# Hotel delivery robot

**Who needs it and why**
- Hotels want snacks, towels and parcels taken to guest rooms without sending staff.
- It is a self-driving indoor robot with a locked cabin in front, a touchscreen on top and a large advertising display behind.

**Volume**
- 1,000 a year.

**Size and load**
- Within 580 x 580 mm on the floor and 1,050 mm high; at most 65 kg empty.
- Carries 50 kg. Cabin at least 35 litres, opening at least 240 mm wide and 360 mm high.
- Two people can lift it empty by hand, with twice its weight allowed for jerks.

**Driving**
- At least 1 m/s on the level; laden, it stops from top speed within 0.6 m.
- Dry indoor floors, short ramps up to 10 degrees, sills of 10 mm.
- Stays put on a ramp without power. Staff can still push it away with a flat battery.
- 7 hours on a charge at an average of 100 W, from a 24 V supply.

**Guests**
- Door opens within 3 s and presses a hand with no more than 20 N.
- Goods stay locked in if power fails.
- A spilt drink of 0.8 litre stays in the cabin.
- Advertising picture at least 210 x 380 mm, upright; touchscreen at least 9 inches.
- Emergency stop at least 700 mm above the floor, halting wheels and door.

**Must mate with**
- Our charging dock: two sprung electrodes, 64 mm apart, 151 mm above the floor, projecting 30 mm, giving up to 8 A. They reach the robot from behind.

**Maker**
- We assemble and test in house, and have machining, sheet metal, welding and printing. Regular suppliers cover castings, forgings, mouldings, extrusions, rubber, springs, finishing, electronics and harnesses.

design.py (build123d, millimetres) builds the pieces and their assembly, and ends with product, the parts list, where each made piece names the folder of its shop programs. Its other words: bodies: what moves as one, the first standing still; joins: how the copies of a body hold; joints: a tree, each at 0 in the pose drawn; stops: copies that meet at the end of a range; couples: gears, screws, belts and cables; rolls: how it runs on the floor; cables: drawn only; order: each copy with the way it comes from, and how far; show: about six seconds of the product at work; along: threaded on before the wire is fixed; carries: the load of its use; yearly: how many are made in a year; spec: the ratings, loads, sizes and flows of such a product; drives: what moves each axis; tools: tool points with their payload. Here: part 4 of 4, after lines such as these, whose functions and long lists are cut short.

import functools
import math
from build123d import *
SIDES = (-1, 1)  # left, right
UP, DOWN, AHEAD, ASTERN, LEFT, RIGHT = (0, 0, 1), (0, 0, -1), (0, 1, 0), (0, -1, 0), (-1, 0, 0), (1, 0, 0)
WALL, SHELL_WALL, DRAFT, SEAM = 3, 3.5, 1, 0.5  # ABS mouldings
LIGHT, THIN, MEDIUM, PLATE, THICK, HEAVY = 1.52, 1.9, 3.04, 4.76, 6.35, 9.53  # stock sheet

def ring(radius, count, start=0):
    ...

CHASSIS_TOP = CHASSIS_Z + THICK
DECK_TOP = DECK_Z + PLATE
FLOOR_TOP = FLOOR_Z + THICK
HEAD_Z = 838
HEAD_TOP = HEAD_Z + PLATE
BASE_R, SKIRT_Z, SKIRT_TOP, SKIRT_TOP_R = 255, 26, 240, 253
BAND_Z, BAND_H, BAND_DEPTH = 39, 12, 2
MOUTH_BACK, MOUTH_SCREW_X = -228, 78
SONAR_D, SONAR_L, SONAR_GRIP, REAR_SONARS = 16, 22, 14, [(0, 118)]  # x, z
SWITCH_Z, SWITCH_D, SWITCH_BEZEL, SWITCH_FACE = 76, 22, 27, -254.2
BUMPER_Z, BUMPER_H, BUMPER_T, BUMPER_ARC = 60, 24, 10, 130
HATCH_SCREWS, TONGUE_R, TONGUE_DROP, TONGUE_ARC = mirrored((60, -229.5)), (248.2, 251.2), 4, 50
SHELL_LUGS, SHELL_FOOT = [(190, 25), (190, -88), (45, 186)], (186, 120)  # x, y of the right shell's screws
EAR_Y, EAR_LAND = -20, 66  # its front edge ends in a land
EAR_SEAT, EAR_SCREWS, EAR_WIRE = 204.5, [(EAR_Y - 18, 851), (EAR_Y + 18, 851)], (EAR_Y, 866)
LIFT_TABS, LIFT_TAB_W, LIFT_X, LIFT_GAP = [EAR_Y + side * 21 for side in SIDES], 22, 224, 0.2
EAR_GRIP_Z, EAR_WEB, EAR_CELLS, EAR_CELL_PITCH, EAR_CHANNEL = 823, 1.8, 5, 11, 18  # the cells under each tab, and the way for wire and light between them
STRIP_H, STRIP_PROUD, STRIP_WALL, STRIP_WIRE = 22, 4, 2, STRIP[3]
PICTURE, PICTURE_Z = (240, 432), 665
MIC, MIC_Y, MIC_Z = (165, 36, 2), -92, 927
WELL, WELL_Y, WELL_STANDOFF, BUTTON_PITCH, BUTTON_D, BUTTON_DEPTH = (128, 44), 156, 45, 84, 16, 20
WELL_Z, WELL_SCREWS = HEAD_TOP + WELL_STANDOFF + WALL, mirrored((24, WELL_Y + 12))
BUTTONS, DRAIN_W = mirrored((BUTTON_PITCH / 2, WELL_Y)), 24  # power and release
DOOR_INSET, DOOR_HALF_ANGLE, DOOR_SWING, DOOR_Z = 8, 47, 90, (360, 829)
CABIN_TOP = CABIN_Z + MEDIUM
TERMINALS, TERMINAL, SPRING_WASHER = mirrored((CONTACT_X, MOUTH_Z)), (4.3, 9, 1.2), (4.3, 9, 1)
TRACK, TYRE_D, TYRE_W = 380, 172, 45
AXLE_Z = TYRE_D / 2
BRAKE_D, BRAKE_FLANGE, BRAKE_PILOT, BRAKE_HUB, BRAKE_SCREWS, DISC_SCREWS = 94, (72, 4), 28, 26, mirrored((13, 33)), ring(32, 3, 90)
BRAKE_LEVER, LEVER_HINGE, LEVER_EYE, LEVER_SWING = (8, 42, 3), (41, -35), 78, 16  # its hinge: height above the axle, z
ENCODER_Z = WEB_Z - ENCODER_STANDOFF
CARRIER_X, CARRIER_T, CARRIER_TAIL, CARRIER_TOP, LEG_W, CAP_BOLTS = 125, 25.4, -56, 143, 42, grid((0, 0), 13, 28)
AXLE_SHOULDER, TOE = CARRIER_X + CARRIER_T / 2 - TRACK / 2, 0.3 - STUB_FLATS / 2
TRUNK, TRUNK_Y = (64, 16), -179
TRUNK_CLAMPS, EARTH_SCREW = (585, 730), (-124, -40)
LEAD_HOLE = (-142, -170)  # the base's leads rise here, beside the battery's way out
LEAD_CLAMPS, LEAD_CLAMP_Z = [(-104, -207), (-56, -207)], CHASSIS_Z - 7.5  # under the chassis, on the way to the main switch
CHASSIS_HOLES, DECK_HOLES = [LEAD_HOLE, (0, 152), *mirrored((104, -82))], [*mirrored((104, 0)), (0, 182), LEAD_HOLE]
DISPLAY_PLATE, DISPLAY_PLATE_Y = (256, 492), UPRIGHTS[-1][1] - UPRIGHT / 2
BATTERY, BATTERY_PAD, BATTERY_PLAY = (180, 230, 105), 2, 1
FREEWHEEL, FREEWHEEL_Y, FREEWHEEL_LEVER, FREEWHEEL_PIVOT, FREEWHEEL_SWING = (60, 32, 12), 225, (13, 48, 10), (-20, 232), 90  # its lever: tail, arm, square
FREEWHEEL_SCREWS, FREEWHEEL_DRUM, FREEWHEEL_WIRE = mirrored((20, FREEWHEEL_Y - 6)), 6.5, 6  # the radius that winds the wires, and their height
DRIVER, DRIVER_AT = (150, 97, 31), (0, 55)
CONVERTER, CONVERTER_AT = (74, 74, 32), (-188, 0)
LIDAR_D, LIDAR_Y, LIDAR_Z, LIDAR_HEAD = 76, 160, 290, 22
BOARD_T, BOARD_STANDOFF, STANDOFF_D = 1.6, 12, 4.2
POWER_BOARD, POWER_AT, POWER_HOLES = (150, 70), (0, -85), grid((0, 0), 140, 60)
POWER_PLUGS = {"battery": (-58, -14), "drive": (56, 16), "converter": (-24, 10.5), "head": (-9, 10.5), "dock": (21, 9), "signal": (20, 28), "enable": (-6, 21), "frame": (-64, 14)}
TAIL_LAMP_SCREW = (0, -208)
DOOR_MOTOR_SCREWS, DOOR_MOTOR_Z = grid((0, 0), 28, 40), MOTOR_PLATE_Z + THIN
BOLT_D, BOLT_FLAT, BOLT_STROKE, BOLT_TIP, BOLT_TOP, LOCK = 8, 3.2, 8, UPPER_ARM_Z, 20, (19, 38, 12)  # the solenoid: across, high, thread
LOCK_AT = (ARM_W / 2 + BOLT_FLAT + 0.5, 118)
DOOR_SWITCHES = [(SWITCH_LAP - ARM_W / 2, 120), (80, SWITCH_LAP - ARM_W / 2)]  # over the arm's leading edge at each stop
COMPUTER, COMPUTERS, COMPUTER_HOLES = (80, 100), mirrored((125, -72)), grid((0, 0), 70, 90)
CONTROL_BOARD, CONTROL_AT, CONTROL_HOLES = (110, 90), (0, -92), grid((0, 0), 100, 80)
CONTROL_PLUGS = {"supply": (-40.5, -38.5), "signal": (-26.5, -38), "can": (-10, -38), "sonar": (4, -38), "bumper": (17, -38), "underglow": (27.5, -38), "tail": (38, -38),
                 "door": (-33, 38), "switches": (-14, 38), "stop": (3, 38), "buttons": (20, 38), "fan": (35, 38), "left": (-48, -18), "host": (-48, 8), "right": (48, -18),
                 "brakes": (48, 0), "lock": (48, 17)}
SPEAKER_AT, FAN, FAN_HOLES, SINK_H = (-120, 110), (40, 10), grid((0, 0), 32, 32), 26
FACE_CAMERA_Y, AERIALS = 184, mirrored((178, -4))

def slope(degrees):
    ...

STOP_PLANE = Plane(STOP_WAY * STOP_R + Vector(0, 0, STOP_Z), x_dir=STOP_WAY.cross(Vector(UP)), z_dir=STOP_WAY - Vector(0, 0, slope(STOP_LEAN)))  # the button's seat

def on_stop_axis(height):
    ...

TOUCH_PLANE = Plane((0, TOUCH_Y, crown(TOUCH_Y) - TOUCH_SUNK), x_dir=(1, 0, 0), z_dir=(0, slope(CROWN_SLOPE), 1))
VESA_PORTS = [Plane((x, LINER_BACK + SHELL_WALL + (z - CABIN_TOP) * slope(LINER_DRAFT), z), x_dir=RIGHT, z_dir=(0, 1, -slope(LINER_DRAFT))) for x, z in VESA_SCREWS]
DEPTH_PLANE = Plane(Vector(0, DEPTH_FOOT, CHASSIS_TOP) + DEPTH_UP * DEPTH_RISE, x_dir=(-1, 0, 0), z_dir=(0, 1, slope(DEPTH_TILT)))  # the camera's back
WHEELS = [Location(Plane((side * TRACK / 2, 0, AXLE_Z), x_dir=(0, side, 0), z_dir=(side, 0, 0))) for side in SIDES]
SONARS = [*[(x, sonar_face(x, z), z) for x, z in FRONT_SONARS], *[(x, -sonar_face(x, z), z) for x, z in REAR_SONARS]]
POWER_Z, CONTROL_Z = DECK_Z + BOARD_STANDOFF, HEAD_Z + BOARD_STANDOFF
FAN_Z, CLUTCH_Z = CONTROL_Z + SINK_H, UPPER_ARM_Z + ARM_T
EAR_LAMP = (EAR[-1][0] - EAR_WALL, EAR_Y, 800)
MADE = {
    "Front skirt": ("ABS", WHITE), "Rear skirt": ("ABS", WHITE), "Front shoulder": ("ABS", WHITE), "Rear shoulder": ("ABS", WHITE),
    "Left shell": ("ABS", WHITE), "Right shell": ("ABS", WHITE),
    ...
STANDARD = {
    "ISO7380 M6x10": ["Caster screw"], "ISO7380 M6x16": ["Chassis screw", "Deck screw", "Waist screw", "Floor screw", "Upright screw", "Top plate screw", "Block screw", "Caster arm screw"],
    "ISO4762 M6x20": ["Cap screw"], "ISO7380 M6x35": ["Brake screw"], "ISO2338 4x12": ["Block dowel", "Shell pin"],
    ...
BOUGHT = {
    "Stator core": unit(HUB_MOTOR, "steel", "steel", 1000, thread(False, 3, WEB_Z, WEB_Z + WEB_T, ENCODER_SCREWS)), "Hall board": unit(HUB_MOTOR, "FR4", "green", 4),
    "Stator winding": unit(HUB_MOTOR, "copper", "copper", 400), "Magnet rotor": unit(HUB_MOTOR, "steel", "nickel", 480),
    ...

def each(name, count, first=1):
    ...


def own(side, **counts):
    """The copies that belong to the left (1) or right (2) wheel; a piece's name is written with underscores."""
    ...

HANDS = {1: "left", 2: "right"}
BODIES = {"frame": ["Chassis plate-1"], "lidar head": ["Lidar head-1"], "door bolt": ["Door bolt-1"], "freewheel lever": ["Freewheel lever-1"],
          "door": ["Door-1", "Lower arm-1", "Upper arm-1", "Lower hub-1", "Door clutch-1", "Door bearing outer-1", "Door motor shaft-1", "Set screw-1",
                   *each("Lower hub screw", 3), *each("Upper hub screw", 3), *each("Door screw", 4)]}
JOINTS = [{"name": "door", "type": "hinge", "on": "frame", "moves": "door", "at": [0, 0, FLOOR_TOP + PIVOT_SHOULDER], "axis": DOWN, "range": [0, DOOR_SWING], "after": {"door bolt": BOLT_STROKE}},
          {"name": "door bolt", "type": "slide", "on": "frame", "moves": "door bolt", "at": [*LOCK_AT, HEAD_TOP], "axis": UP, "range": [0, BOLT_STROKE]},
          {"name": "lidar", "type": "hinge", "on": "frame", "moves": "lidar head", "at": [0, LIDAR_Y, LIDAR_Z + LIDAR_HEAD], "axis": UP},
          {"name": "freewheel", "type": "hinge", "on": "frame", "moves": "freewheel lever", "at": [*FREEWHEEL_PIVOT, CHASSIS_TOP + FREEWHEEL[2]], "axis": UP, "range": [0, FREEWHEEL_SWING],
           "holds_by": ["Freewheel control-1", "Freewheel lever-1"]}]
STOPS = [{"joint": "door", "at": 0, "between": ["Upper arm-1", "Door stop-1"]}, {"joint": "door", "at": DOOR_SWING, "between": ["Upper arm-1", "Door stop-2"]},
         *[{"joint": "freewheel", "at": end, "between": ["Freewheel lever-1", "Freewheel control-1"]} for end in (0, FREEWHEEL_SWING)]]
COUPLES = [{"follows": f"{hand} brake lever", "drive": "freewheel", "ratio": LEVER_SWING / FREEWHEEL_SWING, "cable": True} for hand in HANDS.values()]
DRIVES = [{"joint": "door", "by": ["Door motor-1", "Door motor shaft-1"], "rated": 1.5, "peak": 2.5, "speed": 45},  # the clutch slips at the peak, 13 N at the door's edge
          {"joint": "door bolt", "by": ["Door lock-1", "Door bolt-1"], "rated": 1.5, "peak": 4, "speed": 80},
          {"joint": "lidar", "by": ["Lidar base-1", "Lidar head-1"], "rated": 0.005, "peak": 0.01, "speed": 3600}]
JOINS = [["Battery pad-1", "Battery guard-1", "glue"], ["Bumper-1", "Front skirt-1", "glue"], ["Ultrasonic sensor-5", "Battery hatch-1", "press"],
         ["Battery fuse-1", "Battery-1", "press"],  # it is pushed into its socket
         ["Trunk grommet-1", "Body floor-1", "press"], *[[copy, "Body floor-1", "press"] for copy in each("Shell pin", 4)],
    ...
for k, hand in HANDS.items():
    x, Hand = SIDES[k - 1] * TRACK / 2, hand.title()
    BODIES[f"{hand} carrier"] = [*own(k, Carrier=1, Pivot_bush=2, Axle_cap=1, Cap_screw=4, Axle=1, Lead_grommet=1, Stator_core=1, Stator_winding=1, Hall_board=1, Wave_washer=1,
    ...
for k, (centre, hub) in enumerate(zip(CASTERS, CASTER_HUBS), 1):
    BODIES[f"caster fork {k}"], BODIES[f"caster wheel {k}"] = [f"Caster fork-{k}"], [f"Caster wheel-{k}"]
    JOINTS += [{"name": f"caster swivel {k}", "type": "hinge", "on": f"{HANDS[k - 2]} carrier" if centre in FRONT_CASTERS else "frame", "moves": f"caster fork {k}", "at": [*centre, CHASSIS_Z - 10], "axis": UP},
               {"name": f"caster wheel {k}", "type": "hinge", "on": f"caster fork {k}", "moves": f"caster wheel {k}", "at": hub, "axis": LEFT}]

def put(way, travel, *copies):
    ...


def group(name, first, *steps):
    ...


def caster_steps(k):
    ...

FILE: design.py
def wheel_steps(k):
    """Each rocker is built aside with its motor, brake and pivot, and lowered into the chassis."""
    out, back, hand = (SIDES[k - 1], 0, 0), (-SIDES[k - 1], 0, 0), HANDS[k]
    return [
        group(f"{hand} rotor", f"Drum-{k}", put(back, 50, *own(k, Drum_bearing_inner=1, Drum_bearing_outer=1)), put(back, 50, f"Magnet rotor-{k}"), put(out, 60, f"Tyre-{k}")),
        group(f"{hand} motor cover", f"Motor cover-{k}", put(out, 20, *own(k, Cover_bearing_inner=1, Cover_bearing_outer=1)), put(out, 20, f"Encoder ring-{k}"),
              put(back, 20, *own(k, Brake_body=1, Brake_disc=1, Brake_lever=1)), put(out, 25, *own(k, Disc_screw=3))),
        group(f"{hand} motor", f"Axle-{k}", put(UP, 15, f"Lead grommet-{k}"), put(out, 50, *own(k, Stator_core=1, Stator_winding=1, Hall_board=1)), put(back, 90, *own(k, Encoder_standoff=2)),
              put(back, 80, f"Wheel encoder-{k}"), put(back, 80, *own(k, Encoder_screw=2)), put(out, 20, f"Wave washer-{k}"),
              put(out, 60, f"@{hand} rotor"), put(back, 70, f"@{hand} motor cover"), put(back, 20, *own(k, Motor_screw=6))),
        group(f"{hand} pivot", f"Pivot block-{k}", put(DOWN, 15, *own(k, Block_dowel=2))),
        group(f"{hand} rocker", f"Carrier-{k}", put(LEFT, 15, f"Pivot bush-{2 * k - 1}"), put(RIGHT, 15, f"Pivot bush-{2 * k}"), put(UP, 50, f"@{hand} pivot"), put(back, 55, f"Pivot pin-{k}"),
              put(AHEAD, 15, f"Pin screw-{k}"), put(DOWN, 150, f"@{hand} motor"), put(DOWN, 20, f"Axle cap-{k}"), put(DOWN, 40, *own(k, Cap_screw=4)), put(back, 40, *own(k, Brake_screw=2)),
              put(DOWN, 20, f"Caster arm-{k}"), put(DOWN, 25, *own(k, Caster_arm_screw=4))),
        put(UP, 230, f"@{hand} rocker"), put(DOWN, 110, *own(k, Block_screw=4)), *caster_steps(k + 2)]


def shell_steps(k, *extras):
    out, back, hand = (SIDES[k - 1], 0, 0), (-SIDES[k - 1], 0, 0), HANDS[k].title()
    return [
        group(f"{hand} ear", f"{hand} ear-1", put(back, 50, f"Ear lamp-{k}"), put(out, 30, f"Ear lens-{k}"), put(DOWN, 20, f"Ear light bar-{k}")),
        group(f"{hand} flank", f"{hand} shell-1", put(out, 50, f"@{hand} ear"), put(back, 20, *own(k, Ear_screw=2)), put(out, 100, f"{hand} LED strip-1"), put(out, 100, f"{hand} diffuser-1"),
              put(ASTERN, 60, f"Sill brush-{k}"), *extras),
        put(out, 260, f"@{hand} flank"), put(UP, 90, *[f"Shell screw-{k + 2 * n}" for n in range(len(SHELL_LUGS))]), put(out, 30, f"Shell foot screw-{k}")]


ORDER = [
    {"put": ["Chassis plate-1"]}, put(DOWN, 20, *each("Lead clamp", 2)), put(DOWN, 20, *each("Lead clamp screw", 2)), *caster_steps(1), *caster_steps(2),
    put(UP, 20, "Freewheel control-1", "Freewheel lever-1"), put(DOWN, 110, *each("Freewheel screw", 2)),
    put(UP, 20, *each("Rocker buffer", 4), *each("Grommet", 4)), *wheel_steps(1), *wheel_steps(2),
    put(UP, 20, *each("Pillar", 4)), put(DOWN, 110, *each("Chassis screw", 4)),
    put(UP, 130, "Battery-1", "Battery fuse-1"), group("guard", "Battery guard-1", put(DOWN, 120, "Battery pad-1")), put(UP, 130, "@guard"), put(UP, 130, *each("Battery stop", 2)), put(UP, 130, *each("Guard screw", 8)),
    group("depth camera", "Camera bracket-1", put(DEPTH_PLANE.z_dir, 20, "Depth camera-1"), put(-DEPTH_PLANE.z_dir, 20, *each("Depth camera screw", 2))),
    put(UP, 130, "@depth camera"), put(UP, 130, *each("Camera bracket screw", 2)),
    group("deck", "Deck-1", put(DOWN, 20, *each("Deck standoff", 4)), put(UP, 20, *each("Pillar", 4, 5), *each("Grommet", 4, 5)), put(DOWN, 25, *each("Waist screw", 4))),
    put(UP, 30, "@deck"), put(UP, 130, *each("Deck screw", 4)),
    put(UP, 130, "Wheel driver-1", "Converter-1", "Power board-1", "Earth terminal-1"), put(UP, 130, *each("Unit screw", 6), *each("Power board screw", 4), "Earth screw-1"),
    group("lidar", "Lidar bracket-1", put(UP, 20, "Lidar base-1", "Lidar head-1"), put(DOWN, 70, *each("Lidar screw", 4))),
    put(UP, 130, "@lidar"), put(UP, 130, *each("Lidar bracket screw", 4), *each("Shoulder standoff", 4)),
    group("front skirt", "Front skirt-1", put(ASTERN, 60, *each("Ultrasonic sensor", 4)), put(ASTERN, 260, "Underglow strip-1"), put(AHEAD, 260, "Trim-1", "Bumper-1")),
    group("contact block", "Contact block-1", put(ASTERN, 40, *each("Charging contact", 2)), put(AHEAD, 15, *each("Contact screw", 4), *each("Contact terminal", 2)),
          put(AHEAD, 15, *each("Terminal washer", 2)), put(AHEAD, 15, *each("Terminal screw", 2))),
    group("hatch", "Battery hatch-1", put(AHEAD, 60, "@contact block"), put(AHEAD, 60, "Ultrasonic sensor-5", *each("Contact block screw", 2))),
    group("rear skirt", "Rear skirt-1", put(ASTERN, 40, "Main switch-1"), put(AHEAD, 40, "Main switch nut-1"), put(AHEAD, 260, "Underglow strip-2"), put(ASTERN, 260, "Trim-2")),
    put(AHEAD, 260, "@front skirt"), put(ASTERN, 260, "@rear skirt"), put(DOWN, 110, *each("Skirt screw", 8)),
    {"put": ["@hatch"], "path": [[0, 0, TONGUE_DROP + 2], [0, -100, 0]]}, put(UP, 130, *each("Hatch screw", 2)),
    put(UP, 50, "Waist lid-1"), put(AHEAD, 260, "Front shoulder-1"), put(ASTERN, 260, "Rear shoulder-1"), put(UP, 50, *each("Shoulder screw", 4)),
    group("body frame", "Body floor-1", put(UP, 30, "Pivot post-1", "Trunk grommet-1", "Tail lamp-1", *each("Shell pin", 4), *each("Cabin standoff", 6)), put(UP, 50, "Tail lamp screw-1"),
          put(UP, 30, *each("Upright", 4)), put(DOWN, 25, "Pivot screw-1", *each("Upright screw", 4))),
    put(UP, 30, "@body frame"), put(UP, 40, *each("Floor screw", 4)),
    put(ASTERN, 70, "Display plate-1"), put(ASTERN, 70, *each("Display plate screw", 4)), put(AHEAD, 30, *each("Trunk clamp", 2)),
    put(ASTERN, 70, "Display-1", "Display glass-1"), put(AHEAD, 30, *each("Display screw", 4)),
    put(ASTERN, 90, "Display frame-1"), put(AHEAD, 30, *each("Frame screw", 4)),
    group("lower arm", "Lower hub-1", put(DOWN, 15, "Door bearing inner-1", "Door bearing outer-1"), put(UP, 10, "Lower arm-1"), put(UP, 20, *each("Lower hub screw", 3))),
    group("liner", "Liner-1", put(VESA_PORTS[0].z_dir, 20, *each("Liner plug", 4)), put(DOWN, 20, *each("Liner plug", 3, 5))),
    put(UP, 40, "@lower arm"), {"put": ["Cabin floor-1"], "path": [[0, 0, 490], [0, 420, 0]]}, put(UP, 480, *each("Tray screw", 2)),
    {"put": ["@liner"], "path": [[0, 0, 490], [0, 420, 0]]},
    put(UP, 480, *each("Liner screw", 3), "Liner tie screw-1"), {"put": ["Spill tray-1"], "path": [[0, 0, 25], [0, 420, 0]]},
    group("door drive", "Motor plate-1", put(UP, 25, "Door motor-1", "Door motor shaft-1"), put(DOWN, 25, *each("Door motor screw", 4)), put(DOWN, 25, "Door clutch-1"), put(ASTERN, 25, "Set screw-1")),
    group("head", "Top plate-1", put(DOWN, 20, *each("Head standoff", 12), *each("Door stop", 2)), put(DOWN, 25, *each("Door stop screw", 2)), put(UP, 20, *each("Motor standoff", 4)), put(UP, 40, "@door drive"),
          put(UP, 45, *each("Motor plate screw", 4), *each("Door switch", 2)), put(UP, 45, "Door lock-1", "Door bolt-1"), put(DOWN, 25, "Upper arm-1"), put(DOWN, 20, *each("Upper hub screw", 3))),
    {"put": ["@head"], "path": [[0, 0, 20], [0, 420, 0]]}, put(UP, 30, *each("Top plate screw", 4)),
    put(AHEAD, 120, "Door-1"), put(AHEAD, 50, *each("Door screw", 4)),
    put(UP, 90, "Control board-1", "Navigation computer-1", "Interface computer-1", "Speaker-1", "Face camera-1"), put(UP, 90, "Fan-1"), put(UP, 90, "Fan guard-1"),
    put(UP, 90, *each("Head board screw", 12), *each("Head unit screw", 4), *each("Fan screw", 4)), put(UP, 90, *each("Aerial", 2), *each("Cover standoff", 4), *each("Well standoff", 2)),
    *shell_steps(1), *shell_steps(2, put(STOP_PLANE.z_dir, 30, "Stop button-1"), put(-STOP_PLANE.z_dir, 30, "Button nut-3")), put(ASTERN, 40, "Tail lamp cover-1"),
    group("microphone window", "Microphone window-1", put(DOWN, 10, "Microphone membrane-1")),
    group("top cover", "Top cover-1", put(UP, 50, "Power button-1", "Release button-1"), put(DOWN, 30, *each("Button nut", 2), "Microphone ring-1"),
          put(UP, 25, "Touchscreen-1"), put(UP, 25, "@microphone window")),
    put(UP, 80, "@top cover"), put(UP, 45, *each("Top cover screw", 4)), put(UP, 10, *each("Window plug", 2)),
]

# Harness
# Most cables hold several cores and end in a keyed plug or a ring terminal; each is drawn as one plain cord

def cable(d, colour, *corners, moving=("frame", 0), bend=3.1):
    """A cable from corner to corner, bent round each at so many diameters; its last corners may ride on a moving body."""
    corners, (body, count) = [Vector(corner) for corner in corners], moving
    ways = [(b - a).normalized() for a, b in zip(corners, corners[1:])]
    spots = [(0, corners[0], ways[0])]
    for k, (a, b) in enumerate(zip(ways, ways[1:]), 1):
        cut = bend * d * slope(a.get_angle(b) / 2)
        spots += [(k, corners[k] - a * cut, a), (k, corners[k] + b * cut, b)]
    spots.append((len(ways), corners[-1], ways[-1]))
    return {"d": d, "finish": f"{colour} rubber", "through": [[body if k >= len(corners) - count else "frame", [round(v, 2) for v in p], [round(v, 3) for v in way]] for k, p, way in spots]}


def plug(board, name, z, shift=0):
    """From a board's socket straight up to z."""
    (cx, cy), plugs, top = {"power": (POWER_AT, POWER_PLUGS, POWER_Z), "control": (CONTROL_AT, CONTROL_PLUGS, CONTROL_Z)}[board]
    x, y = plugs[name]
    return [(cx + x + shift, cy + y, top + BOARD_T), (cx + x + shift, cy + y, z)]


def socket(computer, end, offset, lead=22):
    """Into a computer's front (1) or rear (-1) row of sockets."""
    x, y = COMPUTERS[computer]
    return [(x + offset, y + end * (COMPUTER[1] / 2 + reach), CONTROL_Z + 8) for reach in (lead, 0)]


def trunk(x, z0, z1, row=1):
    """A lane of the trunk, in its front (1) or rear (-1) row."""
    return [(x, TRUNK_Y + 4 * row, z) for z in (z0, z1)]


def sonar_lead(k, lead=22):
    x, y, z = SONARS[k]
    return [(x, y - math.copysign(SONAR_L + reach, y), z) for reach in (0, lead)]


def riser(dx, dy, z0, z1):
    """A lane through the grommets beside the battery's way out."""
    return [(LEAD_HOLE[0] + dx, LEAD_HOLE[1] + dy, z) for z in (z0, z1)]


def in_wheel(k, *points):
    return [(WHEELS[k - 1] * Pos(point)).position for point in points]


def bowden(k):
    """The sheath reaches from the freewheel control to the brake's lug, and the wire in it from lever to lever."""
    side, hand, z = SIDES[k - 1], HANDS[k], CHASSIS_TOP + FREEWHEEL_WIRE
    turn, lug, eye = in_wheel(k, *[(0, LEVER_EYE, reach) for reach in (BOWDEN_X - TRACK / 2, AXLE_SHOULDER, LEVER_HINGE[1])])
    y = FREEWHEEL_PIVOT[1] + side * FREEWHEEL_DRUM
    sheath = cable(5, "black", (side * FREEWHEEL[0] / 2, y, z), (side * (FREEWHEEL[0] / 2 + 12), y, z), (side * BOWDEN_X, FREEWHEEL_Y - 7, 128), (side * BOWDEN_X, 110, 174), turn, lug, moving=(f"{hand} carrier", 2), bend=7)
    ends = [[body, [round(v, 2) for v in spot], [side, 0, 0]] for body, spot in (("freewheel lever", (FREEWHEEL_PIVOT[0], y, z)), (f"{hand} brake lever", eye))]
    return [sheath, {"d": 1.6, "finish": "steel", "through": [ends[0], *sheath["through"], ends[1]]}]


def clamped(lane):
    """A lane through the clamps under the chassis, toward the main switch."""
    return [(x + reach, y + lane, LEAD_CLAMP_Z) for (x, y), reach in zip(LEAD_CLAMPS, (-8, 24))]


NAVIGATION, INTERFACE, LOW_RUN, HIGH_RUN = 0, 1, 276, 297
UNIT_PLUG_Z, BATTERY_PLUG = DECK_TOP + 17, (-BATTERY[1] / 2 - 10, CHASSIS_TOP + 75)
DRIVER_BACK, CONVERTER_SIDE, GLOW_R = DRIVER_AT[1] - DRIVER[1] / 2 - 8, CONVERTER_AT[0] + CONVERTER[0] / 2 + 6, BASE_R - BAND_DEPTH - WALL - 2
SWITCH_BACK, GLOW_Z, BUTTON_Z, BRAKE_X = SWITCH_FACE + 30, BAND_Z + BAND_H / 2, WELL_Z - BUTTON_DEPTH + 3, CARRIER_X + CARRIER_T / 2 + 8
BRAKE_LEAD, BOWDEN_X = ring(BRAKE_D / 2, 1, 120)[0], 100
CABLES = [
    # The battery's leads unplug, and those of the hatch are long enough to set it down on the left
    cable(5, "red", (-78, *BATTERY_PLUG), (-78, -152, BATTERY_PLUG[1]), (-112, -165, BATTERY_PLUG[1]), *riser(0, 4, 165, 88), (-130, -200.7, 90), *clamped(6.3), (-4, -203, SWITCH_Z - 3), (-4, SWITCH_BACK, SWITCH_Z)),
    cable(5, "red", (4, SWITCH_BACK, SWITCH_Z), (4, -203, SWITCH_Z + 4), *clamped(1.2)[::-1], (-136, -205.8, 90), *riser(-5.5, -1, 88, LOW_RUN), (-90, -150, LOW_RUN), *plug("power", "battery", LOW_RUN, 3.6)[::-1]),
    cable(5, "black", (-68, *BATTERY_PLUG), (-68, -162, BATTERY_PLUG[1]), *riser(0, 5.5, 195, LOW_RUN - 8), (-96, -148, LOW_RUN - 8), *plug("power", "battery", LOW_RUN - 8, -3.6)[::-1]),
    cable(3, "yellow", (-58, *BATTERY_PLUG), (-58, -172, BATTERY_PLUG[1]), *riser(6, 3, 190, 256), (-90, -152, 256), (-86, -24, 262), (-22, -24, UNIT_PLUG_Z), (-22, DRIVER_BACK, UNIT_PLUG_Z)),
    *[cable(4, colour, (x, MOUTH_BACK + TERMINAL[2], z + 4.5), (x, -196, z + 12), (-100, -196, rise), *riser(dx, dy, rise, run), (0, -150, run), *plug("power", "dock", run, shift)[::-1])
      for (x, z), (colour, rise, dx, dy, run, shift) in zip(TERMINALS, (("black", 170, 0, -6, 283, -2.5), ("red", 176, 4.5, -4, 288, 2.5)))],
    *[cable(5, colour, *plug("power", "drive", LOW_RUN, shift), (x, DRIVER_BACK - 44, LOW_RUN), (x, DRIVER_BACK - 25, UNIT_PLUG_Z + 3), (x, DRIVER_BACK, UNIT_PLUG_Z + 3))
      for colour, shift, x in (("black", -3.6, -2), ("red", 3.6, 10))],
    cable(5, "red", *plug("power", "converter", LOW_RUN), (-100, -30, LOW_RUN), (-122, -20, UNIT_PLUG_Z), (CONVERTER_SIDE, -20, UNIT_PLUG_Z)),
    cable(5, "green", *plug("power", "frame", 252), (-88, -84, 250), (EARTH_SCREW[0], -84, DECK_TOP + 2.6), (EARTH_SCREW[0], EARTH_SCREW[1] - 4.5, DECK_TOP + 2.6)),
    cable(3, "orange", *plug("power", "enable", 262), (19, -56, 262), (19, DRIVER_BACK - 14, UNIT_PLUG_Z - 3), (19, DRIVER_BACK, UNIT_PLUG_Z - 3)),
    cable(3, "orange", (28, DRIVER_BACK, UNIT_PLUG_Z), (28, DRIVER_BACK - 14, UNIT_PLUG_Z), (28, DRIVER_BACK - 14, 263), (28, DECK_HOLES[2][1] + 6, 263), (2, DECK_HOLES[2][1] + 6, 250), (2, DECK_HOLES[2][1] + 6, 206),
          (40, 184, 176), (40, FREEWHEEL_Y - 8, 124), (14, FREEWHEEL_Y - 8, 124)),
    *[cable(2, "grey", *in_wheel(k, (0, -16, ENCODER_Z), (0, -16, -1), (17, -7, -1), (17, 12, -1), (5, 29.5, -3)), moving=(f"{hand} carrier", 5)) for k, hand in HANDS.items()],
    *[cable(6, "black", (side * 72, DRIVER_AT[1] - 8, UNIT_PLUG_Z), (side * 102, DRIVER_AT[1] - 8, UNIT_PLUG_Z), (side * 102, 42, 284), (side * 102, 0, 284), (side * 102, 0, 195),
            (side * 103, CHASSIS_HOLES[2][1], 140), (side * 103, CHASSIS_HOLES[2][1], 76), (side * 70, -44, 76), (side * 78, 0, AXLE_Z - 1.3), (side * (TRACK / 2 - 3), 0, AXLE_Z - 1.3),
            (side * (TRACK / 2 - 3), 0, AXLE_Z + 30), moving=(f"{hand} carrier", 3)) for side, hand in zip(SIDES, HANDS.values())],

    # the trunk
    cable(5, "red", (CONVERTER_SIDE, -13, UNIT_PLUG_Z), (-122, -13, UNIT_PLUG_Z), (-100, -60, HIGH_RUN), (-28, -130, HIGH_RUN), *trunk(-28, HIGH_RUN, 880), (-104, -160, 872), *socket(NAVIGATION, -1, 21, 20)),
    cable(5, "red", (CONVERTER_SIDE, -6, UNIT_PLUG_Z), (-120, -6, UNIT_PLUG_Z), (-90, -50, HIGH_RUN - 7), (28, -135, HIGH_RUN - 7), *trunk(28, HIGH_RUN, 880), (104, -160, 872), *socket(INTERFACE, -1, -21, 20)),
    cable(4, "black", (0, LIDAR_Y, LIDAR_Z), (0, LIDAR_Y, 272), (-21, 100, 272), (-21, 0, HIGH_RUN), *trunk(-21, HIGH_RUN, 890), (-120, -164, 878), *socket(NAVIGATION, -1, 7, 20)),
    cable(4, "blue", DEPTH_PLANE.origin, (-4, DECK_HOLES[2][1], DEPTH_PLANE.origin.Z + 5), (-4, DECK_HOLES[2][1], 262), (-14, 100, 266), (-14, 0, HIGH_RUN), *trunk(-14, HIGH_RUN, 900),
          (-136, -164, 884), *socket(NAVIGATION, -1, -7, 20)),
    cable(4.5, "red", *plug("power", "head", HIGH_RUN), (-7, -130, HIGH_RUN), *trunk(-7, HIGH_RUN, 884), *plug("control", "supply", 884)[::-1]),
    cable(4.5, "grey", *plug("power", "signal", HIGH_RUN), *trunk(0, HIGH_RUN, 892), *plug("control", "signal", 892)[::-1]),
    cable(4, "yellow", (38, DRIVER_BACK, UNIT_PLUG_Z), (38, DRIVER_BACK - 18, UNIT_PLUG_Z), (30, -30, HIGH_RUN), (7, -130, HIGH_RUN), *trunk(7, HIGH_RUN, 884), *plug("control", "can", 884)[::-1]),
    cable(3, "grey", (0, BASE_R, BUMPER_Z + BUMPER_H / 2), (0, CHASSIS_HOLES[1][1], BUMPER_Z + BUMPER_H / 2), (0, CHASSIS_HOLES[1][1], 140), (4, DECK_HOLES[2][1], 205), (4, DECK_HOLES[2][1], 262),
          (14, 100, 266), (14, 0, HIGH_RUN), *trunk(14, HIGH_RUN, 878), *plug("control", "bumper", 878)[::-1]),
    cable(3.5, "grey", *sonar_lead(4, 26), (-100, -186, 150), *riser(-4.5, 5, 190, 248), *trunk(2, 248, 900, -1), *plug("control", "sonar", 900)[::-1]),
    *[cable(2, colour, (x, -GLOW_R, GLOW_Z), (x - 12, -234, GLOW_Z), (x - 18, -214 + x, 80), *clamped(x - 4.8)[::-1], (-126 + x / 2, -211.8 + x, 95), (-140 + x, -200 + x / 2, 96), *riser(-4 + x, -6.5 - x / 2, 96, 240 + x), *trunk(20 + x, 240 + x, 890, -1),
            *plug("control", "underglow", 890, x)[::-1]) for colour, x in (("red", -1.25), ("black", 1.25))],
    cable(3, "red", (0, TAIL_LAMP_SCREW[1] - 7, FLOOR_TOP + 27), (4, -200, FLOOR_TOP + 27), *trunk(28, FLOOR_TOP + 42, 898, -1), *plug("control", "tail", 898)[::-1]),
    *[cable(3, "black", *plug("control", "brakes", z), *trunk(lane, z, 270, -1), (side * 84, -140, 270), (side * 109, -60, 270), (side * 109, 0, 262), (side * 109, 0, 200), (side * 125, -50, 185),
            (side * BRAKE_X, BRAKE_LEAD[0], 165), (side * BRAKE_X, BRAKE_LEAD[0], AXLE_Z + BRAKE_LEAD[1]), moving=(f"{hand} carrier", 2)) for side, hand, lane, z in zip(SIDES, HANDS.values(), (-6, 10), (908, 904))],

    # from the freewheel lever to each brake
    *bowden(1), *bowden(2),

    # from sensor to sensor, and from strip to strip, in the base
    *[cable(3.5, "grey", *sonar_lead(a), *sonar_lead(b)[::-1]) for a, b in ((2, 0), (1, 3))],
    cable(3.5, "grey", *sonar_lead(0), (-40, 196, 202), (40, 196, 202), *sonar_lead(1)[::-1]),
    cable(3.5, "grey", *sonar_lead(2), (-140, 100, 205), (-140, -130, 205), (-110, -180, 140), *sonar_lead(4, 16)[::-1]),
    *[cable(2, colour, (GLOW_R - 0.7, 28, z), (GLOW_R - 5, 12, z), (GLOW_R - 5, -12, z), (GLOW_R - 0.7, -28, z)) for colour, z in (("red", GLOW_Z + 2), ("black", GLOW_Z - 2))],

    # the head
    cable(4.5, "black", *plug("control", "door", 882), (-44, 40, 882), (-44, 98, DOOR_MOTOR_Z + 17), (-14, 98, DOOR_MOTOR_Z + 17)),
    cable(3, "black", *plug("control", "switches", 888, -2), (-28, -36, 888), (-28, 104, 882), (*DOOR_SWITCHES[0], 880), (*DOOR_SWITCHES[0], HEAD_Z + 22)),
    cable(3, "black", *plug("control", "switches", 884, 2), (40, -36, 884), (*DOOR_SWITCHES[1], 884), (*DOOR_SWITCHES[1], HEAD_Z + 22)),
    cable(2.5, "red", *plug("control", "lock", 876), (40, 0, 872), (40, 80, 868), (LOCK_AT[0] + 5, LOCK_AT[1] - 8, HEAD_TOP + 25)),
    cable(4, "yellow", *plug("control", "stop", 890), (50, -20, 890), (66, 100, 866), on_stop_axis(-BUTTON_DEPTH - 25), on_stop_axis(-BUTTON_DEPTH)),
    cable(3, "grey", *plug("control", "buttons", 898, -2), (-34, -36, 898), (-36, 80, 892), (BUTTONS[0][0], 125, BUTTON_Z), (BUTTONS[0][0], WELL_Y - 7, BUTTON_Z)),
    cable(3, "grey", *plug("control", "buttons", 878, 2), (46, -20, 878), (46, 125, BUTTON_Z), (BUTTONS[1][0], WELL_Y - 7, BUTTON_Z)),
    cable(2.5, "red", *plug("control", "fan", 902), (-80, COMPUTERS[0][1] + 8, 902), (-92, COMPUTERS[0][1] + 8, FAN_Z + 5), (COMPUTERS[0][0] + FAN[0] / 2, COMPUTERS[0][1] + 8, FAN_Z + 5)),
    cable(3, "grey", *plug("control", "host", 874), (-101, 4, 874), *socket(NAVIGATION, 1, 24, 12)[1:]),
    cable(4.5, "blue", *socket(NAVIGATION, -1, -21, 32)[::-1], (-110, -156, 912), (110, -156, 912), *socket(INTERFACE, -1, 21, 32)),
    cable(5, "black", (48, DISPLAY_PLATE_Y - THIN - 1, PICTURE_Z + 196), (48, -158, PICTURE_Z + 196), (COMPUTERS[1][0], -158, CONTROL_Z + 8), *socket(INTERFACE, -1, 0)[1:]),
    cable(4, "black", TOUCH_PLANE.from_local_coords((30, -22, -10)), (62, 20, 898), (103, 24, 880), *socket(INTERFACE, 1, -22, 18)),
    cable(3, "grey", (20, MIC_Y, MIC_Z - WALL - BOARD_T), (20, MIC_Y, 912), (135, 8, 895), *socket(INTERFACE, 1, 10, 26)),
    cable(3, "black", (11, FACE_CAMERA_Y - 4, HEAD_TOP + 12), (32, FACE_CAMERA_Y - 4, HEAD_TOP + 10), (62, 150, HEAD_TOP + 6), (62, 30, HEAD_TOP + 6), (108, 14, CONTROL_Z + 8), *socket(INTERFACE, 1, -6, 14)),
    cable(2.5, "red", (SPEAKER_AT[0], SPEAKER_AT[1] - 23, HEAD_TOP + 10), (SPEAKER_AT[0], 70, HEAD_TOP + 10), (-56, 72, 898), (60, 72, 898), (147, 60, 880), *socket(INTERFACE, 1, 22, 40)),
    *[cable(2, "black", (side * (AERIALS[1][0] - 5), AERIALS[1][1], HEAD_TOP + 8), (side * 162, AERIALS[1][1], CONTROL_Z + 8), (side * 162, -29, CONTROL_Z + 8), (side * 153, -29, CONTROL_Z + 8)) for side in SIDES],
    *[cable(2.5, "blue", *plug("control", hand, 896), (side * 170, EAR_WIRE[0], 896), (side * 186, *EAR_WIRE), (side * 213, *EAR_WIRE), (side * 215, EAR_Y, 840),
            (side * 230, EAR_Y, 826), (side * (EAR_LAMP[0] - 2), EAR_Y, EAR_LAMP[2] + 10)) for side, hand in zip(SIDES, HANDS.values())],
    *[cable(2.5, "blue", *plug("control", hand, 894), (side * 152, -174, 894), (side * 152, -174, 700), (side * 150, *STRIP_WIRE), (side * 174.5, *STRIP_WIRE)) for side, hand in zip(SIDES, HANDS.values())],
]

product = {
    "name": "Hotel delivery robot",
    "yearly": 1000,
    "pieces": {**{name: {"folder": name.lower().replace(" ", "_"), "material": material, "finish": finish} for name, (material, finish) in MADE.items()},
               **{name: {"bought": size} for size, names in STANDARD.items() for name in names}, **BOUGHT},
    "bodies": BODIES,
    "joins": JOINS,
    "joints": JOINTS,
    "stops": STOPS,
    "couples": COUPLES,
    "drives": DRIVES,
    "rolls": {"along": AHEAD, "wheels": [*[[f"{hand} wheel", f"Tyre-{k}"] for k, hand in HANDS.items()], *[[f"caster wheel {k}", f"Caster wheel-{k}"] for k in range(1, 5)]]},
    "tools": [{"on": "Cabin floor-1", "at": [0, 0, CABIN_TOP], "payload_kg": 50}],
    "carries": [{"on": ["Cabin floor-1"], "newtons": 490}],
    # Rails
    #   24 V, 30 A: battery, with the 30 A fuse on it > main switch > power board. The dock's 8 A comes in by the contacts, a 10 A fuse and a diode:
    #     a flat or switched-off robot charges, and the contacts are dead off the dock.
    #   24 V standby, 2 A fuse: power board > coil of the system relay, power button and release button. It draws nothing while the robot is off.
    #   24 V system, 16 A relay: the power button closes it, and the controller holds it until it is pressed again or the battery is down to 10%.
    #   24 V drive, 25 A peak: stop relay on the power board > wheel driver > each hub motor (three phases, Hall sensors and encoder in one cable).
    #     A resistor precharges the driver. Its enable input lies across the relay's coil, in series with the freewheel lever's switch, so that a welded relay drives nothing;
    #     the controller reads the rail back, and finds the weld.
    #   24 V head, 5 A fuse, from the system rail: control board > brakes, door bridge, door lock, lights, fan, door switches; its 5 V and 3.3 V feed the ultrasonic bus and the logic.
    #   12 V, 10 A, from the system rail: converter (7.5 A fuse) > both computers > display, touchscreen, lidar, cameras, microphones and speaker.
    # Stop button: one NC contact feeds the stop relay's coil and the brakes, the other the door bridge. The computers stay on.
    #   The controller reads the first contact at once, and a latch keeps relay and brakes unfed until the button is out again and the power button has been pressed.
    # Brakes: laden on 10 degrees the robot asks 7.7 of their 12 N m. Holding the release button opens them, also while the robot is off.
    #   With no supply at all, the freewheel lever in the front skirt opens both, and stays out until it is folded back.
    # Door: the bolt is sprung shut, and its coil draws it only while the door opens, so that the cabin stays locked without power.
    # The frame is bonded to the battery's minus by a lead as thick as the battery's own, from the power board to the deck.
    # Control board: CAN to the wheel driver and on to the battery's gauge, RS485 to the ultrasonic sensors, a serial link to the navigation computer,
    #   inputs for bumper, buttons, door encoder and door switches.
    "cables": CABLES,
    "order": ORDER,
    "show": [{"light": True, "seconds": 0.3}, {"move": {"roll": 700, "lidar": 1080}, "seconds": 1.8}, {"move": {"door bolt": BOLT_STROKE, "lidar": 1200}, "seconds": 0.2},
             {"move": {"door": DOOR_SWING, "lidar": 1920}, "seconds": 1.4}, {"move": {"lidar": 2160}, "seconds": 0.5}, {"move": {"door": 0, "lidar": 2880}, "seconds": 1.4},
             {"move": {"door bolt": 0, "lidar": 3000}, "seconds": 0.2}, {"move": {"roll": 1100, "lidar": 3600}, "seconds": 1.2}],
    "spec": {"size": [510, 520, 930], "grams": 55000, "volts": 24, "watts": 100, "run_hours": 7,
             "loads": [{"on": f"{hand.title()} ear-1", "newtons": 540, "way": UP, "at": [side * 215, LIFT_TABS[0], EAR_GRIP_Z]} for side, hand in zip(SIDES, HANDS.values())]},  # half the weight, doubled for the jerk
}
